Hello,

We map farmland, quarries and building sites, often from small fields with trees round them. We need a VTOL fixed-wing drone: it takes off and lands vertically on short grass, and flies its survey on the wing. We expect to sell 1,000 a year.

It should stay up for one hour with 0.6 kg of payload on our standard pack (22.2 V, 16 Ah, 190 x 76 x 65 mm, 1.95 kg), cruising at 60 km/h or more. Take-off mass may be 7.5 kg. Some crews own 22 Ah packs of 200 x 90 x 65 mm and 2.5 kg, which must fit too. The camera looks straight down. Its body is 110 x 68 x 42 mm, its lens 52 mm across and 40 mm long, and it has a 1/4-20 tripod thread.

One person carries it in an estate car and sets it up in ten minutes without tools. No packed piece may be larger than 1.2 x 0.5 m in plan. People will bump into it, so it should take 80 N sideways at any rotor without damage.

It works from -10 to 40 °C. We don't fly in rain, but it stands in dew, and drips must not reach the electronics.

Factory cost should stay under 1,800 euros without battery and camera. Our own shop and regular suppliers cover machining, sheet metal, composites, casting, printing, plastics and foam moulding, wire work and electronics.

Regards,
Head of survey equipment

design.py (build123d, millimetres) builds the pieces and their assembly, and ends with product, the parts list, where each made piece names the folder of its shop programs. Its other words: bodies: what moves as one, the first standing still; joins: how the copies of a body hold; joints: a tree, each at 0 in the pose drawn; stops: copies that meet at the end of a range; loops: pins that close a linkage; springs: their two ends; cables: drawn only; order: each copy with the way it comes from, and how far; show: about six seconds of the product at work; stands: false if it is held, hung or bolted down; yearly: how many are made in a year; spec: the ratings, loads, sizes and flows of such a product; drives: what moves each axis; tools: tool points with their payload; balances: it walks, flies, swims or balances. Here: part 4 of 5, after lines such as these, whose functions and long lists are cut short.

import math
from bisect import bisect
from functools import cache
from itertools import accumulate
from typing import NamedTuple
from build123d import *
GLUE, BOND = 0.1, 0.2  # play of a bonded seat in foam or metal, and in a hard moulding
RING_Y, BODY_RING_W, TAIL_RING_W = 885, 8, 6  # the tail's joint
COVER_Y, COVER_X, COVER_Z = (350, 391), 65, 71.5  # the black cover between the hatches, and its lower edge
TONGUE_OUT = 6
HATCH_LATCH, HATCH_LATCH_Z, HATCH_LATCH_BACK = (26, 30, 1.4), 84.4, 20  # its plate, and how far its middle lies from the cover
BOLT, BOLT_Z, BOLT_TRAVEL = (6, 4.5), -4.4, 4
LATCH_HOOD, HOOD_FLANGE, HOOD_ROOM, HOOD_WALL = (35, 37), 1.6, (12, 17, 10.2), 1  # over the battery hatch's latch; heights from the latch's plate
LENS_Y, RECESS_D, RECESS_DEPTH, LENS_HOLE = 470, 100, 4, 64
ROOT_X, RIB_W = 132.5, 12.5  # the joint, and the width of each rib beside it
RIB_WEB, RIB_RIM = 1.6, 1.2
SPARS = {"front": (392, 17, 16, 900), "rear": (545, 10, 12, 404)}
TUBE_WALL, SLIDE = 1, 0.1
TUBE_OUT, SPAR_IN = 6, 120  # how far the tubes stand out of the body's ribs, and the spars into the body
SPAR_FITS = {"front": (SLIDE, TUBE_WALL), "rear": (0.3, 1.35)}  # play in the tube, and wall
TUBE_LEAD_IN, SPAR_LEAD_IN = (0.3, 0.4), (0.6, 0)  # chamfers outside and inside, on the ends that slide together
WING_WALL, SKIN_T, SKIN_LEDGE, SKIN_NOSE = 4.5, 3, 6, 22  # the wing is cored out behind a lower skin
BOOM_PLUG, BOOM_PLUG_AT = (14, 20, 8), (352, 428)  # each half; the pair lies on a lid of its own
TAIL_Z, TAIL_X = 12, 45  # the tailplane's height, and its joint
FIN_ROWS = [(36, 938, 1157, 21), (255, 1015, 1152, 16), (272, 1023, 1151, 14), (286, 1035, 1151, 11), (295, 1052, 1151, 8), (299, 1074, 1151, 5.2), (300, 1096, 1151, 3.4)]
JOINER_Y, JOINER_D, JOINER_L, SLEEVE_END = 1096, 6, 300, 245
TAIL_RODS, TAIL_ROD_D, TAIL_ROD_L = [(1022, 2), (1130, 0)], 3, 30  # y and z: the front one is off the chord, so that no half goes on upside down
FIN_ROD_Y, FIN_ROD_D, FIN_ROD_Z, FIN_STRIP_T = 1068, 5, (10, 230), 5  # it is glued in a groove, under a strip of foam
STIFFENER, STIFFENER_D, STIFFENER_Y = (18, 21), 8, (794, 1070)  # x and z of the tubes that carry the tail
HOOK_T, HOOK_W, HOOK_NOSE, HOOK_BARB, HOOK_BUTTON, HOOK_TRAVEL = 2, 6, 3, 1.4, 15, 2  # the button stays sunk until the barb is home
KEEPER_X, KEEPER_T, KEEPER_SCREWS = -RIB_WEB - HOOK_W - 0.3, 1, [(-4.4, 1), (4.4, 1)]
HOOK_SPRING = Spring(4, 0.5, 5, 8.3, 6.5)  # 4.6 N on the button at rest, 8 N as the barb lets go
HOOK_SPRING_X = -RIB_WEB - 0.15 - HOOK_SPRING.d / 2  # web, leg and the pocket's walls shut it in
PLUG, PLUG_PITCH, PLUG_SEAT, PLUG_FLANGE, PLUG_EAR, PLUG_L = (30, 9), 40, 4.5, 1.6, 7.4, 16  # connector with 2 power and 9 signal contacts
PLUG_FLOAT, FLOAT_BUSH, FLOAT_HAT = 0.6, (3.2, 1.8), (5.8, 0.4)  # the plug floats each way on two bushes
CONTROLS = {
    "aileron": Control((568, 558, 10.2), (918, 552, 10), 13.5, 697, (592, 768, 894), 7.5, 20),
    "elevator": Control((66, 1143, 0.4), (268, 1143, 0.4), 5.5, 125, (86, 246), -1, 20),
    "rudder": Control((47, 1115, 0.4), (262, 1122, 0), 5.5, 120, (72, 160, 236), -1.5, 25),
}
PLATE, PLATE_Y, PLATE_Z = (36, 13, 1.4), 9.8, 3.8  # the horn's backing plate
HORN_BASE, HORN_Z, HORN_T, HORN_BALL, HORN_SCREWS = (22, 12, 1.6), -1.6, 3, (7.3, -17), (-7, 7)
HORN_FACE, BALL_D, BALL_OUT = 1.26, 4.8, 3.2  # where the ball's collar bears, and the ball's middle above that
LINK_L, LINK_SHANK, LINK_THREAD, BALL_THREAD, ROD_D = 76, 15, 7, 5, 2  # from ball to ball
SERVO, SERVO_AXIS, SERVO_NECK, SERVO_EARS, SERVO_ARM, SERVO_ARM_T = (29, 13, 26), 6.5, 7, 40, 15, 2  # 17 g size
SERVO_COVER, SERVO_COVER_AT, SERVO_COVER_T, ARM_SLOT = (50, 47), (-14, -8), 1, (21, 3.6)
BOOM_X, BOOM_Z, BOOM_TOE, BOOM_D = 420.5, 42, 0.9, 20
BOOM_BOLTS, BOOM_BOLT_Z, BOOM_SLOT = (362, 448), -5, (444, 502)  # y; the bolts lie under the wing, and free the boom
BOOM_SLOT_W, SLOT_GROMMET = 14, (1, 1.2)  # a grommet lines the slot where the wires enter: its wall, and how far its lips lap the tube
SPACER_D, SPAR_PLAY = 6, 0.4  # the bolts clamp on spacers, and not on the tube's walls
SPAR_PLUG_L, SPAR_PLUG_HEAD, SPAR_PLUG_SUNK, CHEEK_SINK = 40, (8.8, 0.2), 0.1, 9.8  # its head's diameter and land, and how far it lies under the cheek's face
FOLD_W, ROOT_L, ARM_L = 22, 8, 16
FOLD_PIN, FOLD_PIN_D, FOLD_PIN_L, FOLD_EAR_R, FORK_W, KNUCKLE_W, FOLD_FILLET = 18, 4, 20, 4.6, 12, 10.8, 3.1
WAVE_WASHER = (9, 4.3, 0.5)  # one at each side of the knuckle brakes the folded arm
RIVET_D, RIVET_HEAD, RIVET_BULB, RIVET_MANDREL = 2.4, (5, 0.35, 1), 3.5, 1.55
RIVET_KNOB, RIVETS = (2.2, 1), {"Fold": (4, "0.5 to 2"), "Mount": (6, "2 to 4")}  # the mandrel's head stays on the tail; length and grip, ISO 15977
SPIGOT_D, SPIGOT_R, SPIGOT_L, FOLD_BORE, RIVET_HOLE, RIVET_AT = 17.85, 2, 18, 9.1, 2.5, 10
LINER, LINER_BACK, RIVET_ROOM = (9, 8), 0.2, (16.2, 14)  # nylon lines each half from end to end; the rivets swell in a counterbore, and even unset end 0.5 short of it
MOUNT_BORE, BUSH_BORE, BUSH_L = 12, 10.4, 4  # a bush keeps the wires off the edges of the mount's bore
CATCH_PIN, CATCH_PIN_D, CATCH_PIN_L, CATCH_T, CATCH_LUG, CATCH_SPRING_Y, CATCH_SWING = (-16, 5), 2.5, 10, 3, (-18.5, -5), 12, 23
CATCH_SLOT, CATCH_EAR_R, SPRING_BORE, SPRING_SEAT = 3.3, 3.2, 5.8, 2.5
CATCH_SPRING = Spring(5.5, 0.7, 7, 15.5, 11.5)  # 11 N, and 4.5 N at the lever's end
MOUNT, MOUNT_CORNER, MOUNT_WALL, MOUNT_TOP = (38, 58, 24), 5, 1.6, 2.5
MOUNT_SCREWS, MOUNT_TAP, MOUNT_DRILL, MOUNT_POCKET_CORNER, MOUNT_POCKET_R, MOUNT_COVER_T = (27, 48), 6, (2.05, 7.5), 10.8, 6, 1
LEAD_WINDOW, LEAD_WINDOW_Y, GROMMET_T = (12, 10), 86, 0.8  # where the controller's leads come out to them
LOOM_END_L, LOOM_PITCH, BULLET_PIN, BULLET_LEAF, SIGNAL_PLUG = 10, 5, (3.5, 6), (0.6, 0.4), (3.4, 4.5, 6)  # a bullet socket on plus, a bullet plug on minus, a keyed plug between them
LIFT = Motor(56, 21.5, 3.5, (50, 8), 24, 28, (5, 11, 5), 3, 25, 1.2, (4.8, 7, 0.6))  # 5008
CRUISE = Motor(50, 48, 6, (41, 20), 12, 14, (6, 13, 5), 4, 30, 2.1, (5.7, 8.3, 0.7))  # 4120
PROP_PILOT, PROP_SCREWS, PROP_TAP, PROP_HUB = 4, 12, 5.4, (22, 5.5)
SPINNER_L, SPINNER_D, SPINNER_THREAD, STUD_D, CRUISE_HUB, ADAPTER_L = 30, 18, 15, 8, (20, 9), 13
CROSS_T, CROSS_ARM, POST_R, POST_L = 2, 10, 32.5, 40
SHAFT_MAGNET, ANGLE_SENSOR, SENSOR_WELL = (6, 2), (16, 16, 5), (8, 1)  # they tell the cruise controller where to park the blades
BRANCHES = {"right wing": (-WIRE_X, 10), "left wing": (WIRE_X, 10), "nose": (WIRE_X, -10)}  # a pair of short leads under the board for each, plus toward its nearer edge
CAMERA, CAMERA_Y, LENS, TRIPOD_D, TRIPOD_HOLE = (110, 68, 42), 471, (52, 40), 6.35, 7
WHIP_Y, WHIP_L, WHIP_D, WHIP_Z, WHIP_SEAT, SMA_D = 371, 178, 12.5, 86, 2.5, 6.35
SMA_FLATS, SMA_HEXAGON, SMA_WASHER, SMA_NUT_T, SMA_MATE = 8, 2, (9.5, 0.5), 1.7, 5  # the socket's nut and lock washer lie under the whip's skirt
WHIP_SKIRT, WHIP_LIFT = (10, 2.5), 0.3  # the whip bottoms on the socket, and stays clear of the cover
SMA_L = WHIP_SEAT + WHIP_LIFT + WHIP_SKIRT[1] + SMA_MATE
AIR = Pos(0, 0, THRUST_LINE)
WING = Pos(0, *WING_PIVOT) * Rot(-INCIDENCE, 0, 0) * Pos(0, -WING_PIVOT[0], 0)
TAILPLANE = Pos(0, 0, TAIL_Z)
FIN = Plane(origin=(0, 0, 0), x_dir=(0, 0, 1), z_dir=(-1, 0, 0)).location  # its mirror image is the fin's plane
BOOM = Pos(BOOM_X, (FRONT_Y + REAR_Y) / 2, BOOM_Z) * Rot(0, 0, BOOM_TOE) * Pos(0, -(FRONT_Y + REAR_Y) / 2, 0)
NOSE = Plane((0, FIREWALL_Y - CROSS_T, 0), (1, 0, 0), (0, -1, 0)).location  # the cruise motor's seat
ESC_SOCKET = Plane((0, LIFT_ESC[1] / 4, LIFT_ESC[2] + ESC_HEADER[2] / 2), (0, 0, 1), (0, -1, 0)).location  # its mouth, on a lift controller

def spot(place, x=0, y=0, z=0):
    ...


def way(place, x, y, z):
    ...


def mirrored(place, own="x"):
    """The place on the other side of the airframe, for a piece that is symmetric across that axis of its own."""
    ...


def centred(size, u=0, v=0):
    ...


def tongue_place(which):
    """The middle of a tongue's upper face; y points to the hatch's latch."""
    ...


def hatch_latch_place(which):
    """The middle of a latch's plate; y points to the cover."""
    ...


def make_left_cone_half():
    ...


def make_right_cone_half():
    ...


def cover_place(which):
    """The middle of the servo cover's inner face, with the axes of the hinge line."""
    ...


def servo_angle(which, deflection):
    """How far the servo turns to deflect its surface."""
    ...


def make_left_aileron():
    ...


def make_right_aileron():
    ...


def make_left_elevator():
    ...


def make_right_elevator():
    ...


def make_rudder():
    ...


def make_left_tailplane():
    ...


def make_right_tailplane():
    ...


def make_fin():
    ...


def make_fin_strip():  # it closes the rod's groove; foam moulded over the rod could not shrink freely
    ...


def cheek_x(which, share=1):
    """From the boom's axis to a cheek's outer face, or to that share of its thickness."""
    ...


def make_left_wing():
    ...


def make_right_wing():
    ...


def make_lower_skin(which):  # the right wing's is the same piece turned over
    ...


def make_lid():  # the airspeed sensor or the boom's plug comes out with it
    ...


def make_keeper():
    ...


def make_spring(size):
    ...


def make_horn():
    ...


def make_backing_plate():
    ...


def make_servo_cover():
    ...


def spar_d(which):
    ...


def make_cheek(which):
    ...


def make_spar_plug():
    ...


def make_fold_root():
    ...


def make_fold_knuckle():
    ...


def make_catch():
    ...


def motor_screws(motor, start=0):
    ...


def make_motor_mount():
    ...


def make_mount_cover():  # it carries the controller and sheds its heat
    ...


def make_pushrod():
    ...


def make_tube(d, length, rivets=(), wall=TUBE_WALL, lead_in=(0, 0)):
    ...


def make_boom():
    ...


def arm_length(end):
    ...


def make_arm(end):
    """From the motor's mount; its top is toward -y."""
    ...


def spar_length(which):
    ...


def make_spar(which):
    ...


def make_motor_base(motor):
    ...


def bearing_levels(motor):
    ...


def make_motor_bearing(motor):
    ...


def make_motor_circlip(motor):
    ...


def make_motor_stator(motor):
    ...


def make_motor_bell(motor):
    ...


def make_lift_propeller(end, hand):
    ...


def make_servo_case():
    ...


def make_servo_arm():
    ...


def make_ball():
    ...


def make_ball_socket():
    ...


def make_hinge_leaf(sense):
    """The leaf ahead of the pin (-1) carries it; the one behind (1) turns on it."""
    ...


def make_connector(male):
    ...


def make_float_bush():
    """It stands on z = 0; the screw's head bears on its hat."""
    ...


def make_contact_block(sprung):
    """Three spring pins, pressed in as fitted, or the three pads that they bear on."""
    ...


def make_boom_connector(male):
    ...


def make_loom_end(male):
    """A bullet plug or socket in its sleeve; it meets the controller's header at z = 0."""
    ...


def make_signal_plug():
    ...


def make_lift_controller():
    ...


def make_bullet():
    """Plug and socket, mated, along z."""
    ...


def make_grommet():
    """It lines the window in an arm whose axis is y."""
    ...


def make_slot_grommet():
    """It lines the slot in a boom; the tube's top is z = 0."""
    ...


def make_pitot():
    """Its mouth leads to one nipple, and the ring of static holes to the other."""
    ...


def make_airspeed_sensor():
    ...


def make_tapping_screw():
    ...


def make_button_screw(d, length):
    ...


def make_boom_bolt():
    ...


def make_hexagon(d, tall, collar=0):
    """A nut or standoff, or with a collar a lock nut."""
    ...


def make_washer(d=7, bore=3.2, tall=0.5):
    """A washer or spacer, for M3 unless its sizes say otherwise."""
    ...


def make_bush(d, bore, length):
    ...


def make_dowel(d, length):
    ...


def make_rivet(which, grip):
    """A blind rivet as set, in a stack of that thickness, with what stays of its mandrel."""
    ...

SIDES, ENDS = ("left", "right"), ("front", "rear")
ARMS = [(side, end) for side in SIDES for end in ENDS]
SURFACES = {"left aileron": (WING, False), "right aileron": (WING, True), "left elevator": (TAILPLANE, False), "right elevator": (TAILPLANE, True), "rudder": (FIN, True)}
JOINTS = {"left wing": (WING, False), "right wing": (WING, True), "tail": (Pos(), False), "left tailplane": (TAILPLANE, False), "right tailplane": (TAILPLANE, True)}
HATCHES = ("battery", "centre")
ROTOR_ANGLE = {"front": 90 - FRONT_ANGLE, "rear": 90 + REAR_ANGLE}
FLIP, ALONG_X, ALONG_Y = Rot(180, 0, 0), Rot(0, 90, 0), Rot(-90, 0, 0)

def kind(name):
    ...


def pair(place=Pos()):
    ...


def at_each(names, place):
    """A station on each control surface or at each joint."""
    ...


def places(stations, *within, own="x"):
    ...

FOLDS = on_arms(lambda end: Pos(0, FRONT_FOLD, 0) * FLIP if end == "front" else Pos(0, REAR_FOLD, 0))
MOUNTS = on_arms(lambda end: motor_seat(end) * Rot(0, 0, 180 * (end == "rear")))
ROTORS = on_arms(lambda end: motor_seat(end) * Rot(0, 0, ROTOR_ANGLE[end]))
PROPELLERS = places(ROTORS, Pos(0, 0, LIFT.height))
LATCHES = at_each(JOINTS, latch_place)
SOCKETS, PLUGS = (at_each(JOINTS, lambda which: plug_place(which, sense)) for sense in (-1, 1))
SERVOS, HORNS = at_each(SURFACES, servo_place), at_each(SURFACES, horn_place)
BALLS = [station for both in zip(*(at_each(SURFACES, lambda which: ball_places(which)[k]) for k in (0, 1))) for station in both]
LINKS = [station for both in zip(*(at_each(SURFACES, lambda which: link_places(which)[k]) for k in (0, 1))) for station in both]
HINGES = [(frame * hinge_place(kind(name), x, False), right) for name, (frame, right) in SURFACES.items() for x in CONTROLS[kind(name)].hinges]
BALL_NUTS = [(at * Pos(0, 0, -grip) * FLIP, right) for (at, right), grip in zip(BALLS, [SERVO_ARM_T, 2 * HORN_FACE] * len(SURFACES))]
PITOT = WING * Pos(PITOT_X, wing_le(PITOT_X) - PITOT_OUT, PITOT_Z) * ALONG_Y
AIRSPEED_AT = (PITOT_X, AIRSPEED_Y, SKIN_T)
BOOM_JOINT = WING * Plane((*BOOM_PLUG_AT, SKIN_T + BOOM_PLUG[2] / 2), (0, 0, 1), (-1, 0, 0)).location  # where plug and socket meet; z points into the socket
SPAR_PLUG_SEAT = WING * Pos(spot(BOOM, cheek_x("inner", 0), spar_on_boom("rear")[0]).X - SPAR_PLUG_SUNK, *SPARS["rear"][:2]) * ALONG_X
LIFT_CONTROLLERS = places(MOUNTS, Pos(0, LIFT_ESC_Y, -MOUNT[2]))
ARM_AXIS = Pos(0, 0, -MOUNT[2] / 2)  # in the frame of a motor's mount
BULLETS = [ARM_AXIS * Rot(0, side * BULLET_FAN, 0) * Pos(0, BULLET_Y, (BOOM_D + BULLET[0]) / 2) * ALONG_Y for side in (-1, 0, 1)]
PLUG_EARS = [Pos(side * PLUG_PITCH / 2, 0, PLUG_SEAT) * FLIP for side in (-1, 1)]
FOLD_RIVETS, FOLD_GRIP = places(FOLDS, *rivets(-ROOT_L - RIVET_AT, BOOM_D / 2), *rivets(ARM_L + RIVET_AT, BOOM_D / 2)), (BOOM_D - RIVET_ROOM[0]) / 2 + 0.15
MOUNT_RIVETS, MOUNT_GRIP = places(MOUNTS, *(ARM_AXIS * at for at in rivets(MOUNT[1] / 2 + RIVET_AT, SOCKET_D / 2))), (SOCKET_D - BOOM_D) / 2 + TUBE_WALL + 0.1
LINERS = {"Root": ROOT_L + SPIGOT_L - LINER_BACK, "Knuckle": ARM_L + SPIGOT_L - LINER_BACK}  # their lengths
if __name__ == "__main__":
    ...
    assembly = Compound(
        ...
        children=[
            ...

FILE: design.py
            *[place * make_spring(HOOK_SPRING) for place in places(LATCHES, Pos(HOOK_SPRING_X, 0, -HOOK_NOSE - HOOK_SPRING.fitted))],  # Hook spring
            *[place * make_keeper() for place in places(LATCHES, own="y")],  # Keeper
            *[place * make_tapping_screw() for place in places(LATCHES, *(Pos(KEEPER_X - KEEPER_T, *at) * ALONG_X * FLIP for at in KEEPER_SCREWS))],  # Keeper screw
            *[place * make_connector(False) for place in places(SOCKETS[:3], own="y")],  # Joint socket
            *[place * make_connector(True) for place in places(PLUGS[:3], own="y")],  # Joint plug
            *[place * make_float_bush() for place in places(PLUGS[:3], *PLUG_EARS)],  # Float bush
            *[place * Pos(0, 0, grip) * make_tapping_screw() for halves, grip in ((SOCKETS, PLUG_FLANGE), (PLUGS, FLOAT_BUSH[1] + FLOAT_HAT[1])) for place in places(halves[:3], *PLUG_EARS)],  # Connector screw
            *[place * make_contact_block(False) for place in places(SOCKETS[3:])],  # Tailplane socket
            *[place * make_contact_block(True) for place in places(PLUGS[3:])],  # Tailplane plug
            # the tail
            AIR * make_left_cone_half(),  # Left cone half-1
            AIR * make_right_cone_half(),  # Right cone half-1
            *[place * make_tube(STIFFENER_D - SLIDE, STIFFENER_Y[1] - STIFFENER_Y[0], lead_in=SPAR_LEAD_IN) for place in places(pair(Pos(STIFFENER[0], STIFFENER_Y[0], STIFFENER[1]) * ALONG_Y))],  # Tail stiffener
            AIR * TAILPLANE * Pos(-JOINER_L / 2, JOINER_Y, 0) * ALONG_X * make_tube(JOINER_D - SLIDE, JOINER_L, lead_in=SPAR_LEAD_IN),  # Tailplane joiner-1
            AIR * TAILPLANE * make_left_tailplane(),  # Left tailplane-1
            AIR * TAILPLANE * make_right_tailplane(),  # Right tailplane-1
            *[place * make_tube(JOINER_D + 2 * TUBE_WALL, SLEEVE_END - TAIL_X - RIB_WEB) for place in places(pair(TAILPLANE * Pos(TAIL_X + RIB_WEB, JOINER_Y, 0) * ALONG_X))],  # Tailplane sleeve
            *[place * make_tube(TAIL_ROD_D, TAIL_ROD_L, wall=0, lead_in=SPAR_LEAD_IN) for place in places(pair(TAILPLANE), *(Pos(TAIL_X + RIB_W - 0.5 - TAIL_ROD_L, *at) * ALONG_X for at in TAIL_RODS))],  # Tailplane pin
            AIR * TAILPLANE * make_left_elevator(),  # Left elevator-1
            AIR * TAILPLANE * make_right_elevator(),  # Right elevator-1
            AIR * mirrored(FIN) * make_fin(),  # Fin-1
            AIR * Pos(0, FIN_ROD_Y, FIN_ROD_Z[0]) * make_tube(FIN_ROD_D, FIN_ROD_Z[1] - FIN_ROD_Z[0], wall=0),  # Fin rod-1
            AIR * mirrored(FIN * Pos((FIN_ROWS[0][0] + FIN_ROD_Z[1]) / 2, FIN_ROD_Y, -(FIN_ROD_D + FIN_STRIP_T) / 2)) * make_fin_strip(),  # Fin strip-1
            AIR * mirrored(FIN) * make_rudder(),  # Rudder-1
            # the wings
            AIR * WING * make_left_wing(),  # Left wing-1
            AIR * WING * make_right_wing(),  # Right wing-1
            *[place * make_lower_skin("inner") for place in places(pair(WING * Pos(0, 0, SKIN_T / 2)), own="z")],  # Inner wing skin
            *[place * make_lower_skin("outer") for place in places(pair(WING * Pos(0, 0, SKIN_T / 2)), own="z")],  # Outer wing skin
            *[place * make_spar("front") for place in places(pair(WING * Pos(ROOT_X - SPAR_IN, *SPARS["front"][:2]) * ALONG_X))],  # Front spar
            *[place * make_spar("rear") for place in places(pair(WING * Pos(ROOT_X - SPAR_IN, *SPARS["rear"][:2]) * ALONG_X))],  # Rear spar
            *[place * make_spar_plug() for place in places(pair(SPAR_PLUG_SEAT))],  # Spar plug
            AIR * WING * make_left_aileron(),  # Left aileron-1
            AIR * WING * make_right_aileron(),  # Right aileron-1
            *[place * make_pitot() for place in places(pair(PITOT))],  # Pitot tube
            *[place * make_lid() for place in places(pair(WING * Pos(AIRSPEED_AT)))],  # Sensor lid
            *[place * make_airspeed_sensor() for place in places(pair(WING * Pos(AIRSPEED_AT)))],  # Airspeed sensor
            *[place * make_lid() for place in places(pair(WING * Pos(*BOOM_PLUG_AT, SKIN_T)))],  # Plug lid
            *[place * make_boom_connector(False) for place in places(pair(BOOM_JOINT))],  # Boom socket
            *[place * make_boom_connector(True) for place in places(pair(BOOM_JOINT))],  # Boom plug
            # what moves the control surfaces
            *[place * make_servo_case() for place in places(SERVOS, own="y")],  # Servo
            *[place * make_servo_arm() for place in places(SERVOS)],  # Servo arm
            *[place * make_servo_cover() for place in places(at_each(SURFACES, cover_place), Pos(0, 0, -SERVO_COVER_T / 2), own="z")],  # Servo cover
            *[place * make_ball() for place in places(BALLS)],  # Ball
            *[place * make_hexagon(2, 1.6) for place in places(BALL_NUTS)],  # Ball nut, thread lock
            *[place * make_ball_socket() for place in places(LINKS, own="y")],  # Ball socket
            *[place * make_pushrod() for place in places(LINKS[::2], own="y")],  # Pushrod
            *[place * make_horn() for place in places(HORNS)],  # Horn
            *[place * make_backing_plate() for place in places(HORNS)],  # Backing plate
            *[place * make_tapping_screw() for place in places(HORNS, *(Pos(x, PLATE_Y, HORN_Z - HORN_BASE[2]) * FLIP for x in HORN_SCREWS))],  # Horn screw
            *[place * make_hinge_leaf(-1) for place in places(HINGES)],  # Fixed hinge leaf
            *[place * make_hinge_leaf(1) for place in places(HINGES)],  # Moving hinge leaf
            # the booms
            *[place * make_boom() for place in places(pair(BOOM))],  # Boom
            *[place * make_slot_grommet() for place in places(pair(BOOM * Pos(0, sum(BOOM_SLOT) / 2, BOOM_D / 2)))],  # Boom grommet
            *[place * make_cheek("inner") for place in places(pair(BOOM * Pos(cheek_x("inner", 0.5), 0, 0)))],  # Inner cheek
            *[place * make_cheek("outer") for place in places(pair(BOOM * Pos(cheek_x("outer", 0.5), 0, 0)))],  # Outer cheek
            *[place * make_washer(SPACER_D, tall=BOOM_D) for place in places(pair(BOOM), *(Pos(-BOOM_D / 2, y, BOOM_BOLT_Z) * ALONG_X for y in BOOM_BOLTS))],  # Boom spacer
            *[place * make_boom_bolt() for place in places(pair(BOOM), *(Pos(cheek_x("outer"), y, BOOM_BOLT_Z) * ALONG_X for y in BOOM_BOLTS))],  # Boom bolt
            *[place * make_hexagon(3, 2.4, 1.6) for place in places(pair(BOOM), *(Pos(cheek_x("inner"), y, BOOM_BOLT_Z) * ALONG_X * FLIP for y in BOOM_BOLTS))],  # Boom nut
            *[place * make_fold_root() for place in places(FOLDS, own="z")],  # Fold root
            *[place * make_fold_knuckle() for place in places(FOLDS, own="z")],  # Fold knuckle
            *[place * make_dowel(FOLD_PIN_D, FOLD_PIN_L) for place in places(FOLDS, Pos(FOLD_PIN, 0, -FOLD_PIN_L / 2))],  # Fold pin
            *[place * make_washer(*WAVE_WASHER) for place in places(FOLDS, *(Pos(FOLD_PIN, 0, 0) * side * Pos(0, 0, KNUCKLE_W / 2) for side in (Pos(), FLIP)))],  # Fold washer
            *[place * make_catch() for place in places(FOLDS, Pos(CATCH_PIN), own="z")],  # Catch
            *[place * make_dowel(CATCH_PIN_D, CATCH_PIN_L) for place in places(FOLDS, Pos(*CATCH_PIN, -CATCH_PIN_L / 2))],  # Catch pin
            *[place * make_spring(CATCH_SPRING) for place in places(FOLDS, Pos(SPRING_SEAT - FOLD_W / 2 - CATCH_SPRING.fitted, CATCH_SPRING_Y, 0) * ALONG_X)],  # Catch spring
            *[place * make_bush(*LINER, LINERS["Root"]) for place in places(FOLDS, Pos(0, -ROOT_L - SPIGOT_L, 0) * ALONG_Y)],  # Root liner
            *[place * make_bush(*LINER, LINERS["Knuckle"]) for place in places(FOLDS, Pos(0, LINER_BACK, 0) * ALONG_Y)],  # Knuckle liner
            *[place * make_bush(MOUNT_BORE - GLUE, BUSH_BORE, BUSH_L) for place in places(MOUNTS, ARM_AXIS * Pos(0, MOUNT[1] / 2 - BUSH_L, 0) * ALONG_Y)],  # Cable bush
            *[place * make_rivet("Fold", FOLD_GRIP) for place in FOLD_RIVETS],  # Fold rivet
            *[place * make_arm("front") for place in places(MOUNTS[::2], ARM_AXIS * Pos(0, MOUNT[1] / 2, 0) * ALONG_Y)],  # Front arm
            *[place * make_arm("rear") for place in places(MOUNTS[1::2], ARM_AXIS * Pos(0, MOUNT[1] / 2, 0) * ALONG_Y)],  # Rear arm
            *[place * make_grommet() for place in places(MOUNTS, ARM_AXIS * Pos(0, LEAD_WINDOW_Y, 0))],  # Arm grommet
            *[place * make_bullet() for place in places(MOUNTS, *BULLETS)],  # Bullet connector
            *[place * make_motor_mount() for place in places(MOUNTS)],  # Motor mount
            *[place * make_rivet("Mount", MOUNT_GRIP) for place in MOUNT_RIVETS],  # Mount rivet
            *[place * make_mount_cover() for place in places(MOUNTS, Pos(0, 0, -MOUNT[2]))],  # Mount cover
            *[place * make_button_screw(2.5, 6) for place in places(MOUNTS, *(Pos(x, y, -MOUNT[2] - MOUNT_COVER_T) * FLIP for x, y in centred(MOUNT_SCREWS)))],  # Mount cover screw, thread lock
            *[place * make_lift_controller() for place in LIFT_CONTROLLERS],  # Lift controller
            *[place * ESC_SOCKET * Pos(0, LOOM_PITCH, 0) * make_loom_end(True) for place in LIFT_CONTROLLERS],  # Controller plug
            *[place * ESC_SOCKET * Pos(0, -LOOM_PITCH, 0) * make_loom_end(False) for place in LIFT_CONTROLLERS],  # Controller socket
            *[place * ESC_SOCKET * make_signal_plug() for place in LIFT_CONTROLLERS],  # Signal plug
            *[place * make_button_screw(3, 6) for place in places(MOUNTS, *(Pos(x, y, -MOUNT_TOP) * FLIP for x, y in motor_screws(LIFT, 45)))],  # Lift motor screw, thread lock
            *[place * make_motor_base(LIFT) for place in places(MOUNTS, Rot(0, 0, 45))],  # Lift motor base
            *[place * make_motor_stator(LIFT) for place in places(MOUNTS)],  # Lift motor stator
            *[place * make_motor_bearing(LIFT) for place in places(MOUNTS, *(Pos(0, 0, z) for z in bearing_levels(LIFT)))],  # Lift motor bearing
            *[place * make_motor_bell(LIFT) for place in places(ROTORS)],  # Lift motor bell
            *[place * make_motor_circlip(LIFT) for place in places(ROTORS)],  # Lift motor circlip
            PROPELLERS[0] * make_lift_propeller("front", -1),  # Left front propeller-1
            PROPELLERS[1] * make_lift_propeller("rear", 1),  # Left rear propeller-1
            PROPELLERS[2] * make_lift_propeller("front", 1),  # Right front propeller-1
            PROPELLERS[3] * make_lift_propeller("rear", -1),  # Right rear propeller-1
            *[place * make_button_screw(3, 10) for place in places(ROTORS, *(Pos(x * PROP_SCREWS / 2, 0, LIFT.height + PROP_HUB[1]) for x in (-1, 1)))],  # Propeller screw, thread lock
        ]
    )


# ---- The product ----


def xyz(vector):
    return [round(value, 4) for value in vector]


def point(place, x=0, y=0, z=0):
    return xyz(spot(place, x, y, z))


def heading(place, x, y, z):
    return xyz(way(place, x, y, z).normalized())


def nth(name, k, each=1):
    """The copies of a piece at its station number k, counted from 0."""
    return [f"{name}-{k * each + i + 1}" for i in range(each)]


def made(material, finish, *names, **more):
    return {name: {"folder": name.lower().replace(" ", "_"), "material": material, "finish": finish, **more} for name in names}


def bought(name, material, finish, grams, *threads):
    return {"bought": name, "material": material, "finish": finish, "grams": grams} | ({"threads": list(threads)} if threads else {})


def thread(d, pitch, start, end, male=False):
    return {"male": male, "d": d, "pitch": pitch, "from": xyz(start), "to": xyz(end)}


def carbon(d, length, wall=TUBE_WALL):
    area = math.pi * wall * (d - wall) if wall else math.pi * d**2 / 4
    return bought(f"carbon fibre {f'tube {d:g} x {d - 2 * wall:g}' if wall else f'rod {d:g}'}, {length:g} long", "carbon fibre", "black plastic", round(area * length * 1.55e-3, 1))


def motor_parts(name, motor, sold_as, finish, grams, *bell_threads):
    pitch = {3: 0.5, 4: 0.7}[motor.screw]
    return {
        f"{name} motor base": bought(sold_as, "aluminium 7075", "black anodised", grams[0], *(thread(motor.screw, pitch, (x, y, 0), (x, y, motor.base)) for x, y in motor_screws(motor))),
        f"{name} motor stator": bought(sold_as, "copper on silicon steel", "copper", grams[1]),
        f"{name} motor bearing": bought(sold_as, "bearing steel", "steel", grams[2]),
        f"{name} motor bell": bought(sold_as, "aluminium and steel", finish, grams[3], *bell_threads),
        f"{name} motor circlip": bought(sold_as, "spring steel", "blackened steel", 0.1),
    }


WHITE, BLACK = "white plastic", "black plastic"
SERVO_SOLD = "digital hobby servo 17 g, metal gears, potentiometer, 5 V, 1 A at stall, 0.3 N m"
LINK_SOLD, HINGE_SOLD, LATCH_SOLD = "ball link M2 with 4.8 ball", "pinned nylon control hinge 14 x 19, with glue holes", "sprung hatch latch 26 x 30"
LATCH_COLOURS = {"Battery": "black", "Centre": "white"}
STUD_Z = CRUISE.height + ADAPTER_L
PIECES = {  # the foam is fused at 0.06 g/cm3
    **made("foam", WHITE, "Left body half", "Right body half", "Battery hatch", "Centre hatch", "Left cone half", "Right cone half", "Fin", "Fin strip", "Rudder", "Inner wing skin", "Outer wing skin"),
    **made("foam", WHITE, "Sensor lid", "Plug lid", folder="lid"),
    **made("foam", WHITE, *(f"{side} {name}" for side in ("Left", "Right") for name in ("wing", "aileron", "tailplane", "elevator"))),
    **made("foam", "#262626 plastic", "Front pad", "Rear pad", "Damper", "Cushion"),
    **made("PA6-GF30", BLACK, *(f"{side} {name} rib" for side in ("Left", "Right") for name in ("body", "wing", "stub", "tailplane")), "Body ring", "Tail ring"),
    **made("ASA", BLACK, "Tray", "Tray cover", "Grille"),
    **made("ASA", WHITE, "Cowl ring"),
    **made("PA6", BLACK, "Backing plate"),
    **made("PA6", BLACK, "Horn", threads=[thread(ROD_D, 0.4, (-HORN_FACE, *HORN_BALL), (HORN_FACE, *HORN_BALL))]),
    **made("PET", BLACK, "Servo cover", "Cable guard"),
    **made("plywood", "birch", "Firewall", "Battery floor", "Deck", "Rail", "Tongue"),
    **made("stainless steel 304", "stainless steel", "Hook", "Pushrod", "Hook spring", "Catch spring"),
    **made("brass C260", "brass", "Keeper"),  # the stainless hook slides on it without galling
    **made("aluminium 6061-T6", "black anodised", "Fold root", "Fold knuckle", "Motor mount", "Mount cover", "Inner cheek", "Outer cheek", "Cross mount"),
    **made("aluminium 7075-T6", "black anodised", "Catch"),
    **made("aluminium 6061-T6", "#2a86c8 anodised", "Spinner nut"),
    **made("aluminium 6061-T6", "clear anodised", "Spar plug"),
    **made("aluminium 5052-H32", "aluminium", "Camera cradle"),
    **made("FR4", "green plastic", "Power board"),
    **{f"{which.title()} centre tube": carbon(d, 2 * (ROOT_X + TUBE_OUT)) for which, (_, _, d, _) in SPARS.items()},
    **{f"{which.title()} spar": carbon(spar_d(which), spar_length(which), SPAR_FITS[which][1]) for which in SPARS},
    **{f"{end.title()} arm": carbon(BOOM_D, arm_length(end)) for end in ENDS},
    "Boom": bought(f"square carbon fibre tube {BOOM_D} x {BOOM_D} x {TUBE_WALL}", "carbon fibre", BLACK, 32),
    "Tail sleeve": carbon(STIFFENER_D + 2 * TUBE_WALL, RING_Y - RIB_WEB - STIFFENER_Y[0]),
    "Tail stiffener": carbon(STIFFENER_D - SLIDE, STIFFENER_Y[1] - STIFFENER_Y[0]),
    "Tailplane joiner": carbon(JOINER_D - SLIDE, JOINER_L),
    "Tailplane sleeve": carbon(JOINER_D + 2 * TUBE_WALL, SLEEVE_END - TAIL_X - RIB_WEB),
    "Tailplane pin": carbon(TAIL_ROD_D, TAIL_ROD_L, 0),
    "Fin rod": carbon(FIN_ROD_D, FIN_ROD_Z[1] - FIN_ROD_Z[0], 0),
    **motor_parts("Lift", LIFT, "brushless outrunner motor 5008, 400 KV, sensorless, 22.2 V 25 A", "#2b2b2b anodised", (10, 76, 2, 45), *(thread(3, 0.5, (x, 0, LIFT.height), (x, 0, LIFT.height - PROP_TAP)) for x in (-PROP_SCREWS / 2, PROP_SCREWS / 2))),
    **motor_parts("Cruise", CRUISE, "brushless outrunner motor 4120, 430 KV, sensorless, 22.2 V 55 A", "#2f6be0 anodised", (32, 150, 3, 102), thread(STUD_D, 1.25, (0, 0, STUD_Z + 4), (0, 0, STUD_Z + CRUISE_HUB[1] + SPINNER_THREAD - 3), True)),
    "Left front propeller": bought("carbon propeller 16.5 x 5.5, clockwise", "carbon fibre", "#2b2b2b plastic", 24),
    "Left rear propeller": bought("carbon propeller 15.5 x 5.5, anticlockwise", "carbon fibre", "#2b2b2b plastic", 22),
    "Right front propeller": bought("carbon propeller 16.5 x 5.5, anticlockwise", "carbon fibre", "#2b2b2b plastic", 24),
    "Right rear propeller": bought("carbon propeller 15.5 x 5.5, clockwise", "carbon fibre", "#2b2b2b plastic", 22),

    "Cruise propeller": bought("electric propeller 16 x 8, glass-filled nylon", "PA6-GF30", "#6a6a6a plastic", 40),
    "Lift controller": bought("brushless speed controller 6S 40 A, sensorless, with current sensing and a limit set to 25 A, bullet and signal contacts", "FR4", BLACK, 17),
    "Controller plug": bought("gold bullet plug 3.5, 50 A, in a black sleeve", "brass", BLACK, 0.6),
    "Controller socket": bought("gold bullet socket 3.5, 50 A, in a red sleeve", "brass", "red plastic", 0.7),
    "Signal plug": bought("keyed plug, 2 signal contacts, pitch 1.5", "PA6", WHITE, 0.1),
    "Bullet connector": bought("gold bullet plug and socket 3.5, 50 A, in clear sleeves", "brass", "brass", 1.3),
    "Arm grommet": bought(f"rubber grommet for a window {LEAD_WINDOW[0]} x {LEAD_WINDOW[1]}", "rubber EPDM", "black rubber", 0.15),
    "Boom grommet": bought(f"rubber grommet for a slot {BOOM_SLOT_W} x {BOOM_SLOT[1] - BOOM_SLOT[0]}", "rubber EPDM", "black rubber", 0.7),
    "Cruise controller": bought("brushless speed controller 6S 80 A, sensorless, with brake, an angle sensor's input for parking the propeller, current sensing and a limit set to 55 A", "FR4", BLACK, 62),
    "Angle sensor": bought("magnetic angle sensor 5 V, in a case 16 x 16 x 5", "FR4", BLACK, 2),
    "Shaft magnet": bought(f"neodymium magnet {SHAFT_MAGNET[0]} x {SHAFT_MAGNET[1]}, magnetised across", "neodymium", "steel", 0.4),
    "Latch hood": bought(f"soft rubber hood {LATCH_HOOD[0]} x {LATCH_HOOD[1]}, moulded to order", "rubber EPDM", "black rubber", 2.3),
    "Servo": bought(SERVO_SOLD, "PA6-GF30", BLACK, 16.3),
    "Servo arm": bought(SERVO_SOLD, "PA6-GF30", BLACK, 0.7, thread(ROD_D, 0.4, (0, -SERVO_ARM, 0), (0, -SERVO_ARM, -SERVO_ARM_T))),
    "Ball": bought(LINK_SOLD, "stainless steel", "stainless steel", 0.6, thread(ROD_D, 0.4, (0, 0, 0), (0, 0, -BALL_THREAD), True)),
    "Ball socket": bought(LINK_SOLD, "PA6", BLACK, 0.3, thread(ROD_D, 0.4, (LINK_SHANK, 0, 0), (LINK_SHANK - LINK_THREAD - 1.5, 0, 0))),
    "Fixed hinge leaf": bought(HINGE_SOLD, "PA6", "light grey plastic", 0.25),
    "Moving hinge leaf": bought(HINGE_SOLD, "PA6", "light grey plastic", 0.15),
    **{f"{which} hatch latch": bought(f"{LATCH_SOLD}, {colour}", "ABS", f"{colour} plastic", 3) for which, colour in LATCH_COLOURS.items()},
    **{f"{which} hatch bolt": bought(f"{LATCH_SOLD}, {colour}", "aluminium", "aluminium", 2.5) for which, colour in LATCH_COLOURS.items()},
    "Cable bush": bought(f"nylon cable bush {MOUNT_BORE} x {BUSH_BORE} x {BUSH_L}", "PA6", BLACK, 0.12),
    **{f"{half} liner": bought(f"nylon tube {LINER[0]} x {LINER[1]}, {length:g} long", "PA6", BLACK, round(0.015 * length, 1)) for half, length in LINERS.items()},
    "Joint socket": bought("blind-mate panel socket, 2 power contacts 60 A and 9 signal contacts", "PA6", BLACK, 8),
    "Joint plug": bought("floating blind-mate panel plug with guide pins, 2 power contacts 60 A and 9 signal contacts", "PA6", BLACK, 9),
    "Float bush": bought(f"brass shoulder bush {FLOAT_BUSH[0]} x {FLOAT_BUSH[1]} for a 2.2 screw", "brass", "brass", 0.13),
    "Boom socket": bought("cable socket, 2 power contacts 60 A and 4 signal contacts", "PA6", BLACK, 4),
    "Boom plug": bought("cable plug, 2 power contacts 60 A and 4 signal contacts", "PA6", BLACK, 4),
    "Tailplane socket": bought("target connector, 3 gilded pads, pitch 2.54", "PA6", BLACK, 0.5),
    "Tailplane plug": bought("spring-pin connector, 3 contacts 3 A, pitch 2.54, pressed in 1.5 of its stroke of 2", "PA6", BLACK, 0.6),
    "Battery plug": bought("QS8-S plug, 110 A lasting and 180 A at peak", "PA6", BLACK, 24),
    "Battery socket": bought("QS8-S anti-spark socket, 110 A lasting and 180 A at peak", "PA6", BLACK, 26),
    "Board socket": bought("XT60 socket, 60 A", "PA6", "yellow plastic", 3.3),
    "Harness plug": bought("XT60 plug, 60 A", "PA6", "yellow plastic", 3.5),
    "Battery": bought("lithium-polymer battery 6S 22.2 V 16 Ah 15C, with protection board and thermistor", "lithium polymer", "#35507a plastic", 1950),
    "Cable tie": bought("cable tie 3.6 x 140, heat-stabilised nylon", "PA66", BLACK, 0.6) | {"flexible": True},
    "Strap": bought("hook-and-loop battery strap 20 x 400", "webbing", "black fabric", 6) | {"flexible": True},
    "Autopilot": bought("autopilot 5 V with inertial sensors, barometer, arming switch and 14 outputs", "ABS", "dark grey plastic", 42),
    "Telemetry radio": bought("telemetry radio 900 MHz 1 W, 5 V", "aluminium", "dark grey plastic", 22),
    "Receiver": bought("radio control receiver 2.4 GHz, 5 V", "ABS", BLACK, 8),
    "Satellite receiver": bought("satellite receiver for three constellations with compass, 5 V", "ABS", BLACK, 14),
    "Satellite aerial": bought("helical satellite aerial 22 x 46", "ABS", BLACK, 14),
    "Whip aerial": bought("whip aerial 900 MHz, SMA", "TPE", BLACK, 16, thread(SMA_D, 0.706, (0, 0, WHIP_SKIRT[1]), (0, 0, WHIP_SKIRT[1] + SMA_MATE))),
    "Aerial socket": bought("SMA bulkhead socket", "brass", "brass", 3, thread(SMA_D, 0.706, (0, 0, 0), (0, 0, SMA_L), True)),
    "Aerial lock washer": bought("internal-tooth lock washer 1/4 for SMA", "phosphor bronze", "brass", 0.15),
    "Aerial nut": bought("panel nut 1/4-36 for SMA, 8 across flats", "brass", "brass", 0.35, thread(SMA_D, 0.706, (0, 0, 0), (0, 0, SMA_NUT_T))),
    "Airspeed sensor": bought("differential pressure sensor 5 V, 1 psi, with two ports", "FR4", BLACK, 3),
    "Pitot tube": bought("pitot-static tube 4 x 66, with two nipples", "aluminium", "aluminium", 1.8),
    "Camera": bought("mapping camera 24 megapixels with 35 mm lens and battery", "aluminium", "#303030 plastic", 450, thread(TRIPOD_D, 1.27, *((0, CAMERA_Y - LENS_Y + CAMERA[1] / 2 - depth, CAMERA[2] / 2) for depth in (0, 7)))),
    "Camera thumb screw": bought("knurled thumb screw 1/4-20 x 7", "aluminium", "black anodised", 4, thread(TRIPOD_D, 1.27, (0, 0, 0), (0, 0, -7), True)),
    "Post": bought("hexagon standoff M3 x 40, 5.5 across flats, aluminium", "aluminium", "black anodised", 2.2, *(thread(3, 0.5, (0, 0, a), (0, 0, b)) for a, b in ((0, 8), (POST_L, POST_L - 8)))),
    **{f"{name} rivet": bought(f"blind rivet {RIVET_D} x {length}, dome, aluminium, black, grip {grip}", "aluminium AlMg3.5", "black anodised", 0.15) | {"set": True} for name, (length, grip) in RIVETS.items()},
    **{f"{name} screw": {"bought": "TAPPING 2.2x6.5", "finish": "blackened steel"} for name in ("Tray", "Tray cover", "Board", "Keeper", "Connector", "Horn")},
    **{name: {"bought": f"ISO7380 {size}", "finish": "blackened steel"} for name, size in {"Cowl screw, nylon patch": "M3x10", "Cruise motor screw, thread lock": "M4x8", "Firewall screw, thread lock": "M3x12", "Mount cover screw, thread lock": "M2.5x6", "Lift motor screw, thread lock": "M3x6", "Propeller screw, thread lock": "M3x10"}.items()},
    "Firewall washer": {"bought": "ISO7089 M3"},
    "Fold washer": {"bought": "DIN137 M4"},
    "Boom bolt": {"bought": "ISO4762 M3x35"},
    "Boom nut": {"bought": "ISO10511 M3"},
    "Boom spacer": bought(f"aluminium round spacer M3 x {BOOM_D}, plain, outside {SPACER_D}", "aluminium", "aluminium", 1.09),
    "Ball nut, thread lock": {"bought": "ISO4032 M2"},
    "Fold pin": bought(f"hardened dowel pin {FOLD_PIN_D} m6 x {FOLD_PIN_L}, steel, ISO 8734", "hardened steel, 60 HRC", "steel", 1.97),
    "Catch pin": bought(f"hardened dowel pin {CATCH_PIN_D} m6 x {CATCH_PIN_L}, steel, ISO 8734", "hardened steel, 60 HRC", "steel", 0.39),
}

BODIES, JOINS, MOVES, STOPS, LOOPS, SPRINGS, DRIVES = {"body": []}, [], [], [], [], [], []
INNER_RIBS = ["Left body rib-1", "Right body rib-1", "Body ring-1", "Left stub rib-1", "Right stub rib-1"]
OUTER_RIBS = ["Left wing rib-1", "Right wing rib-1", "Tail ring-1", "Left tailplane rib-1", "Right tailplane rib-1"]
HALVES, CONE = ["Left body half-1", "Right body half-1"], ["Left cone half-1", "Right cone half-1"]
CARRIERS = {"left aileron": "left wing", "right aileron": "right wing", "left elevator": "left tailplane", "right elevator": "right tailplane", "rudder": "tail"}


def copy(name):
    return f"{name.capitalize()}-1"


def join(how, base, *others):
    JOINS.extend([other, base, how] for other in others)


def move(name, how, on, place, axis, copies, **more):
    BODIES[name] = copies
    MOVES.append({"name": name, "type": how, "on": on, "moves": name, "at": point(place), "axis": heading(place, *axis), **more})


def step(copies, place=AIR, toward=(0, 0, 1), travel=30, **more):
    return {"put": [copies] if isinstance(copies, str) else copies, "from": heading(place, *toward), "travel": travel, **more}


def group(name, first, *steps):
    return {"group": name, "steps": [first if isinstance(first, dict) else {"put": [first] if isinstance(first, str) else first}, *steps]}


def connector(k, sense):
    """The connector half in a rib, the bushes that a plug floats on, and its screws."""
    if k > 2:
        return nth("Tailplane socket" if sense < 0 else "Tailplane plug", k - 3), [], []
    return nth("Joint socket" if sense < 0 else "Joint plug", k), nth("Float bush", k, 2 * (sense > 0)), nth("Connector screw", k + 3 * (sense > 0), 2)


def rib_group(k, sense):
    """A rib with its connector half, and the inner one with its latch."""
    half, bushes, screws = connector(k, sense)
    face, latch = places([(SOCKETS if sense < 0 else PLUGS)[k]], own="y")[0], places([LATCHES[k]], own="y")[0]
    rib, back = (INNER_RIBS if sense < 0 else OUTER_RIBS)[k], (-1, 0, 0)
    steps = [step(copies, face, (0, 0, -1)) for copies in (half, bushes, screws) if copies]
    if sense < 0:
        steps += [
            step(nth("Hook spring", k), latch, back, 20),
            {"put": nth("Hook", k), "path": [xyz(way(latch, 0, 0, -HOOK_BARB - 0.3)), xyz(way(latch, -25, 0, 0))]},  # it squeezes the spring on its way in
            *(step(copies, latch, back, 20) for copies in (nth("Keeper", k), nth("Keeper screw", k, 2))),
        ]
    if not screws:
        join("glue", rib, *half)
    return group(rib[:-2].lower(), rib, *steps)


def push_on(k, travel):
    """The hook ducks as the wing, tail or tailplane goes home."""
    latch = places([LATCHES[k]], own="y")[0]
    return step(f"@{list(JOINTS)[k]}", latch, (1, 0, 0), travel, aside={nth("Hook", k)[0]: xyz(way(latch, 0, 0, -HOOK_BARB - 0.3))})


def surface_steps(name, fixed):
    """Servo, hinges, control surface and pushrod, on the foam piece that carries them."""
    k, which, carrier = list(SURFACES).index(name), kind(name), CARRIERS[name]
    first = sum(len(CONTROLS[kind(other)].hinges) for other in list(SURFACES)[:k])
    ahead, behind = ([f"{leaf} hinge leaf-{first + i + 1}" for i in range(len(CONTROLS[which].hinges))] for leaf in ("Fixed", "Moving"))
    frame, servo, horn = (places([station])[0] for station in (SURFACES[name], SERVOS[k], HORNS[k]))
    balls, nuts, sockets, links = nth("Ball", k, 2), nth("Ball nut, thread lock", k, 2), nth("Ball socket", k, 2), places(LINKS[2 * k : 2 * k + 2], own="y")
    (case,), (arm,), (cover,), (rod,), (lever,), (plate,) = (nth(piece, k) for piece in ("Servo", "Servo arm", "Servo cover", "Pushrod", "Horn", "Backing plate"))
    throw, span = CONTROLS[which].throw, heading(horn, 1, 0, 0)
    BODIES[carrier] += [case, cover, *ahead]
    move(name, "hinge", carrier, horn, (1, 0, 0), [copy(name), lever, plate, *nth("Horn screw", k, 2), balls[1], nuts[1], *behind], range=[-throw, throw])
    swing = [math.trunc(servo_angle(which, end)) for end in (-throw, throw)]
    move(f"{name} servo", "hinge", carrier, Plane(servo.position, z_dir=span).location, (0, 0, 1), [arm, balls[0], nuts[0]], range=swing)
    move(f"{name} pushrod", "hinge", f"{name} servo", Plane(links[0].position, z_dir=span).location, (0, 0, 1), [rod, *sockets], range=[-2 * throw, 2 * throw])
    LOOPS.append({"between": [f"{name} pushrod", name], "at": point(links[1]), "axis": span})
    DRIVES.append({"joint": f"{name} servo", "by": [case, arm], "rated": 0.1, "peak": 0.3, "speed": 460})
    join("glue", fixed, *ahead)
    join("glue", fixed, case, cover)  # by hot glue and tape, which let go for a change of servo
    join("glue", copy(name), plate, *behind)
    join("glue", rod, *sockets)  # a drop locks the threads once the length is set
    under, aft = (0, 0, -1), (0, 1, 0)
    return [
        step([case, arm], frame, under),
        step(cover, frame, under),
        *(step(list(leaves), frame, aft, 15) for leaves in zip(ahead, behind)),
        group(name, copy(name), step(plate, frame), step(lever, frame, under), step(nth("Horn screw", k, 2), horn, under)),
        step(f"@{name}", frame, aft, 70),
        group(f"{name} link", rod, *(step([socket, ball], link, (-1, 0, 0), 12) for socket, ball, link in zip(sockets, balls, links))),
        step(f"@{name} link", servo, travel=8),
        step(nuts, servo, (0, 0, -1), 6),
    ]


def arm_steps(k):
    """An arm with its motor, and how it is pinned to the boom."""
    (side, end), name = ARMS[k], " ".join(ARMS[k])
    fold, mount, rotor = places([FOLDS[k]], own="z")[0], places([MOUNTS[k]])[0], places([ROTORS[k]])[0]
    (root,), (knuckle,), (catch,), (tub,), (cover,), (controller,) = (nth(piece, k) for piece in ("Fold root", "Fold knuckle", "Catch", "Motor mount", "Mount cover", "Lift controller"))
    tube, fold_rivets, mount_rivets = f"{end.title()} arm-{SIDES.index(side) + 1}", nth("Fold rivet", k, 4), nth("Mount rivet", k, 2)
    still, bell = [*nth("Lift motor base", k), *nth("Lift motor stator", k), *nth("Lift motor bearing", k, 2)], [*nth("Lift motor bell", k), *nth("Lift motor circlip", k)]
    motor_screws, cover_screws = nth("Lift motor screw, thread lock", k, 4), nth("Mount cover screw, thread lock", k, 4)
    bush, liner, grommet, bullets, washers = *(nth(piece, k) for piece in ("Cable bush", "Knuckle liner", "Arm grommet")), nth("Bullet connector", k, 3), nth("Fold washer", k, 2)
    plugs = [nth(piece, k)[0] for piece in ("Controller plug", "Controller socket", "Signal plug")]
    BODIES[f"{side} wing"] += [root, *nth("Fold pin", k), *washers, *fold_rivets[:2], *nth("Root liner", k)]
    in_line = (90 - ROTOR_ANGLE[end]) * (1 if side == "left" else -1)
    copies = [knuckle, tube, tub, cover, controller, *still, *motor_screws, *cover_screws, *fold_rivets[2:], *mount_rivets, *bush, *liner, *grommet, *plugs, *bullets, *nth("Catch pin", k), *nth("Catch spring", k)]
    move(f"{name} arm", "hinge", f"{side} wing", fold * Pos(FOLD_PIN, 0, 0), (0, 0, -1), copies, range=[0, 90], after={f"{name} catch": CATCH_SWING, f"{name} rotor": in_line}, holds_by=[catch, root])  # open; folded, the wave washers hold it
    move(f"{name} catch", "hinge", f"{name} arm", fold * Pos(CATCH_PIN), (0, 0, -1), [catch], range=[0, CATCH_SWING])
    move(f"{name} rotor", "hinge", f"{name} arm", rotor, (0, 0, 1), [*bell, copy(f"{name} propeller"), *nth("Propeller screw, thread lock", k, 2)])
    STOPS.extend({"joint": f"{name} arm", "at": at, "between": [knuckle, root]} for at in (0, 90))
    STOPS.extend({"joint": f"{name} catch", "at": at, "between": [catch, other]} for at, other in ((0, root), (CATCH_SWING, knuckle)))
    seat = SPRING_SEAT - FOLD_W / 2
    SPRINGS.append({"copy": nth("Catch spring", k)[0], "from": [f"{name} arm", point(fold, seat, CATCH_SPRING_Y)], "to": [f"{name} catch", point(fold, seat - CATCH_SPRING.fitted, CATCH_SPRING_Y)]})
    DRIVES.append({"joint": f"{name} rotor", "by": [still[1], bell[0]], "rated": 0.4, "peak": 0.6, "speed": 8900 * 6})
    join("glue", tube, knuckle, tub, *grommet)
    join("glue", cover, controller)  # by heat-conducting tape
    join("glue", tub, *bush)
    join("glue", knuckle, *liner)
    join("glue", root, *nth("Root liner", k))
    join("press", controller, *plugs)  # their sprung leaves grip, and a hand pulls them off
    join("press", root, *nth("Fold pin", k))
    join("press", knuckle, *nth("Catch pin", k))
    up = places([FOLDS[k]])[0]
    return [
        group(
            f"{name} arm",
            tub,
            step([*still, *bell], mount),
            step(motor_screws, mount, (0, 0, -1)),
            *(step(copies, mount, (0, 1, 0)) for copies in (bush, tube, knuckle)),
            *(step(copies, place, toward, 15) for place, both in ((mount, mount_rivets), (up, fold_rivets[2:])) for copies, toward in zip(both, ((0, 0, 1), (0, 0, -1)))),
            step(liner, mount, (0, 1, 0), 40),
            step(grommet, mount),
        ),
        step(f"@{name} arm", fold, (0, 1, 0)),
        step(washers, fold, (1, 0, 0), 15),
        step(nth("Fold pin", k)),
        step(nth("Catch spring", k), fold, (-1, 0, 0), 15),
        step(catch, fold, (-1, 0, 0), 15),
        step(nth("Catch pin", k), travel=20),
        # the loom is drawn through from the boom's slot to the open mount, its signal plug first and then one bullet after the other
        group(f"{name} mount cover", cover, step(controller, mount), step(plugs, mount, (0, 1, 0), 20)),
        step(f"@{name} mount cover", mount, (0, 0, -1)),
        step(cover_screws, mount, (0, 0, -1)),
        step(bullets, mount),
    ]


def wing_group(k):
    side = SIDES[k]
    wing, rib = copy(f"{side} wing"), OUTER_RIBS[k]
    (boom,), (front,), (rear,), (inner,), (outer,) = (nth(piece, k) for piece in ("Boom", "Front spar", "Rear spar", "Inner cheek", "Outer cheek"))
    skins, frame, tube = [*nth("Inner wing skin", k), *nth("Outer wing skin", k)], places([pair(WING)[k]], own="y")[0], places([pair(BOOM)[k]], own="y")[0]
    bolts, nuts, spacers = (nth(f"Boom {piece}", k, 2) for piece in ("bolt", "nut", "spacer"))
    spar_plug, grommet = nth("Spar plug", k), nth("Boom grommet", k)
    (pitot,), (sensor,), (sensor_lid,), (socket,), (plug,), (plug_lid,) = (nth(piece, k) for piece in ("Pitot tube", "Airspeed sensor", "Sensor lid", "Boom socket", "Boom plug", "Plug lid"))
    BODIES[f"{side} wing"] += [wing, rib, boom, front, rear, inner, outer, *spar_plug, *grommet, *skins, *bolts, *nuts, *spacers, pitot, sensor, sensor_lid, socket, plug, plug_lid, *sum(connector(k, 1), [])]
    join("glue", wing, rib, front, rear, *skins, pitot, inner, outer)
    join("glue", inner, front, *spar_plug)  # a jig holds the spars at the centre tubes' pitch, and the cheeks at the boom's width, while the glue sets
    join("glue", rear, *spar_plug)
    join("glue", rib, front, rear)  # with the spars still in that jig
    join("glue", outer, front)
    join("glue", sensor_lid, skins[1], sensor)  # by tape
    join("glue", plug_lid, skins[0], socket)  # by tape
    join("press", socket, plug)  # a hand pulls it out
    join("glue", boom, *spacers, *grommet, *nth("Fold root", k, 2))
    roots, under, inward, outward = [], (0, 0, -1), (-1, 0, 0), (1, 0, 0)
    for arm in (2 * k, 2 * k + 1):
        fold = places([FOLDS[arm]])[0]
        roots += [step(nth("Fold root", arm), fold, (0, 1, 0)), *(step(name, fold, (0, 0, z), 15) for name, z in zip(nth("Fold rivet", arm, 4), (1, -1))), step(nth("Root liner", arm), fold, (0, 1, 0))]
    return group(
        f"{side} wing",
        wing,
        group(f"{side} spars", front, step(inner, frame, inward, 400), step(rear, frame, inward), step(spar_plug, frame, outward, SPAR_PLUG_L + 5), step(outer, frame, outward, 480)),
        step(f"@{side} spars", frame, under, 60),
        step(pitot, frame, under),
        step(skins, frame, under),
        group(f"{side} sensor lid", sensor_lid, step(sensor, frame)),
        step(f"@{side} sensor lid", frame, under),
        rib_group(k, 1),
        step(f"@{side} wing rib", frame, inward, 150),
        *surface_steps(f"{side} aileron", wing),
        group(f"{side} boom", boom, *roots, step(spacers, tube, inward), step(grommet, tube), *arm_steps(2 * k), *arm_steps(2 * k + 1)),  # wired and run on the bench
        step(f"@{side} boom", tube, under, 40),
        step(bolts, tube, outward, 40),
        step(nuts, tube, inward),
        group(f"{side} plug lid", plug_lid, step(socket, frame), step(plug, frame, outward)),
        step(f"@{side} plug lid", frame, under),
    )


def tailplane_group(k):
    side = SIDES[k]
    foam, rib, sleeve, pins = copy(f"{side} tailplane"), OUTER_RIBS[3 + k], nth("Tailplane sleeve", k), nth("Tailplane pin", k, 2)
    frame, inward = places([pair(TAILPLANE)[k]], own="y")[0], (-1, 0, 0)
    BODIES[f"{side} tailplane"] += [foam, rib, *sleeve, *pins, *connector(3 + k, 1)[0]]
    join("glue", foam, rib, *sleeve)
    join("glue", rib, *sleeve, *pins)
    return group(f"{side} tailplane", foam, step(sleeve, frame, (0, 0, -1)), rib_group(3 + k, 1), step(f"@{side} tailplane rib", frame, inward), step(pins, frame, inward), *surface_steps(f"{side} elevator", foam))


def tail_group():
    stiffeners, joiner = nth("Tail stiffener", 0, 2), "Tailplane joiner-1"
    BODIES["tail"] += [*CONE, *stiffeners, joiner, "Fin-1", "Fin rod-1", "Fin strip-1", OUTER_RIBS[2], *INNER_RIBS[3:], *sum(connector(2, 1), []), *nth("Tailplane socket", 0, 2)]
    join("glue", CONE[0], CONE[1], stiffeners[0], "Fin-1", joiner, INNER_RIBS[3], OUTER_RIBS[2])
    join("glue", CONE[1], stiffeners[1], "Fin-1", joiner, INNER_RIBS[4], OUTER_RIBS[2])
    join("glue", OUTER_RIBS[2], *stiffeners)
    join("glue", joiner, *INNER_RIBS[3:])
    join("glue", "Fin-1", "Fin rod-1", "Fin strip-1")
    return group(
        "tail",
        CONE[0],
        step(stiffeners[0], toward=(-1, 0, 0)),
        group("fin", "Fin-1", *(step(name, toward=(-1, 0, 0)) for name in ("Fin rod-1", "Fin strip-1")), *surface_steps("rudder", "Fin-1")),
        step("@fin", toward=(-1, 0, 0), travel=40),
        group("right cone half", CONE[1], step(stiffeners[1], toward=(1, 0, 0))),
        step("@right cone half", toward=(-1, 0, 0), travel=40),
        step(joiner, toward=(1, 0, 0), travel=210),
        rib_group(3, -1),
        step("@left stub rib", toward=(1, 0, 0), travel=130),
        rib_group(4, -1),
        step("@right stub rib", toward=(-1, 0, 0), travel=130),
        rib_group(2, 1),
        step("@tail ring", toward=(0, -1, 0), travel=120),
    )


def body_steps():
    left, right, ahead, aft, under = (1, 0, 0), (-1, 0, 0), (0, -1, 0), (0, 1, 0), (0, 0, -1)
    motor = ["Cruise motor base-1", "Cruise motor stator-1", *nth("Cruise motor bearing", 0, 2), "Cruise motor circlip-1", "Cruise motor bell-1"]
    tubes, modules = ["Front centre tube-1", "Rear centre tube-1"], ["Telemetry radio-1", "Receiver-1", "Satellite receiver-1"]
    for k, half in enumerate(HALVES):
        join("glue", half, "Firewall-1", "Battery floor-1", "Deck-1", "Camera cradle-1", "Front pad-1", "Rear pad-1", "Satellite aerial-1", *tubes, INNER_RIBS[k], INNER_RIBS[2])
        join("glue", half, *nth("Rail", k), *nth("Cable guard", k), *nth("Tail sleeve", k))
        join("glue", INNER_RIBS[k], *tubes)  # gauge spars of the wings' jig stand in the tubes while the glue sets
    join("glue", HALVES[0], HALVES[1], "Grille-1")
    join("glue", INNER_RIBS[2], *nth("Tail sleeve", 0, 2))
    # damper, autopilot and modules are held by double-sided tape, and peel off
    join("glue", "Deck-1", "Damper-1", *modules)
    join("glue", "Damper-1", "Autopilot-1")
    join("glue", "Battery-1", *nth("Cushion", 0, 2))
    join("glue", "Cushion-1", "Battery socket-1")  # by tape
    join("glue", "Cruise motor bell-1", "Shaft magnet-1")
    join("glue", "Cross mount-1", "Angle sensor-1")
    sockets, plugs, ties = nth("Board socket", 0, 3), nth("Harness plug", 0, 3), nth("Cable tie", 0, 2)
    branches = []
    for (name, (x, _)), socket, plug in zip(BRANCHES.items(), sockets, plugs):
        join("glue", HALVES[x < 0], socket)  # by double-sided tape
        branches += [group(f"{name} branch", socket, step(plug, toward=under, travel=12)), step(f"@{name} branch", toward=left if x < 0 else right, travel=12)]
    for socket, plug in zip(["Battery socket-1", *sockets], ["Battery plug-1", *plugs]):
        join("press", socket, plug)  # its sprung contacts grip, and a hand pulls it apart
    for held in ("Cruise controller-1", "Battery floor-1"):
        join("tie", held, *ties)
    join("tie", "Battery-1", *nth("Strap", 0, 2))  # they are drawn tight and closed by hook and loop
    join("glue", "Battery floor-1", *nth("Strap", 0, 2))
    move("cruise propeller", "hinge", "body", AIR * NOSE, (0, 0, 1), [motor[-1], motor[-2], "Shaft magnet-1", "Cruise propeller-1", "Spinner nut-1"])
    DRIVES.append({"joint": "cruise propeller", "by": [motor[1], motor[-1]], "rated": 0.7, "peak": 1.2, "speed": 9500 * 6})
    fittings = lambda k, toward: [step(copies, toward=toward, travel=90) for copies in (nth("Rail", k), nth("Cable guard", k), nth("Tail sleeve", k))]
    return [
        {"put": [HALVES[0]]},
        *fittings(0, right),
        group(
            "cruise drive",
            motor,
            step("Shaft magnet-1", toward=aft),
            step("Cross mount-1", toward=aft),
            step(nth("Cruise motor screw, thread lock", 0, 4), toward=aft),
            step("Angle sensor-1", toward=aft),
            step("Firewall-1", toward=aft),
            step(nth("Post", 0, 4), toward=ahead, travel=60),
            step(nth("Firewall washer", 0, 4), toward=aft),
            step(nth("Firewall screw, thread lock", 0, 4), toward=aft),
        ),
        group("avionics", "Deck-1", step("Damper-1"), step("Autopilot-1"), step(modules)),
        group("battery floor", "Battery floor-1", step("Cruise controller-1"), *({"put": [tie], "in_place": "tied"} for tie in ties)),
        *(step(copies, toward=right, travel=100) for copies in ("@cruise drive", "@battery floor", "@avionics", "Camera cradle-1")),
        group("right body half", HALVES[1], *fittings(1, left)),
        step("@right body half", toward=right, travel=100),
        step(tubes, toward=left, travel=300),
        *(each for k, toward in enumerate((left, right, aft)) for each in (rib_group(k, -1), step(f"@{INNER_RIBS[k][:-2].lower()}", toward=toward, travel=45))),
        step(["Front pad-1", "Rear pad-1"], toward=under),
        step("Satellite aerial-1"),
        step("Grille-1", toward=left),
        step("Cowl ring-1", toward=ahead, travel=50),
        step(nth("Cowl screw, nylon patch", 0, 4), toward=ahead, travel=15),
        group("tray", "Tray-1", step("Power board-1", travel=45), step(nth("Board screw", 0, 4))),  # its leads are soldered on the bench, and their sockets pass the tray's slots
        step("@tray", travel=70),
        step(nth("Tray screw", 0, 4)),
        *branches,  # each is plugged together and pressed to its wall by hand, through the battery's bay
        step("Camera-1", travel=160),
        step("Camera thumb screw-1", toward=aft, travel=12),
        group("battery", "Battery-1", step(nth("Cushion", 0, 2)), step("Battery socket-1")),
        {"put": ["@battery"], "path": [[0, -18, 0], [0, 0, 150]]},
        *({"put": [strap], "in_place": "threaded"} for strap in nth("Strap", 0, 2)),
        {"put": ["Battery plug-1"], "path": [[0, 14, 0], [0, 0, 150]]},
    ]


def hatch_steps():
    """Tongue and bolt hold each hatch on its ledge."""
    steps = []
    for k, which in enumerate(HATCHES):
        (hatch, case, bolt), (tongue,) = (copy(f"{which} {name}") for name in ("hatch", "hatch latch", "hatch bolt")), nth("Tongue", k)
        hood = ["Latch hood-1"] if which == "battery" else []
        join("glue", hatch, tongue, case, *hood)
        move(f"{which} hatch bolt", "slide", "body", AIR * hatch_latch_place(which), (0, -1, 0), [bolt], range=[0, BOLT_TRAVEL])
        STOPS.extend({"joint": f"{which} hatch bolt", "at": at, "between": [bolt, case]} for at in (0, BOLT_TRAVEL))
        lean = xyz(way(tongue_place(which), 0, TONGUE_OUT + 1, 0))
        steps += [group(f"{which} hatch", hatch, step(tongue, toward=(0, 0, -1)), {"put": [case, bolt], "path": [[0, 0, 1.6], xyz(way(hatch_latch_place(which), 0, -1, 0)), [0, 0, 20]]}, *map(step, hood)), {"put": [f"@{which} hatch"], "path": [lean, [0, 0, 60]]}]
    hooked = {"at": point(AIR, 0, COVER_Y[0], HATCH_LATCH_Z), "axis": [1, 0, 0], "angle": 15}  # the cover's gutter goes under the battery's hatch first
    drawn = {"Battery hatch bolt-1": [0, -BOLT_TRAVEL, 0]}
    return [*steps, group("tray cover", "Tray cover-1", step("Aerial socket-1", toward=(0, 0, -1)), *map(step, ("Aerial lock washer-1", "Aerial nut-1", "Whip aerial-1"))), step("@tray cover", travel=40, turn=hooked, aside=drawn), step(nth("Tray cover screw", 0, 2))]
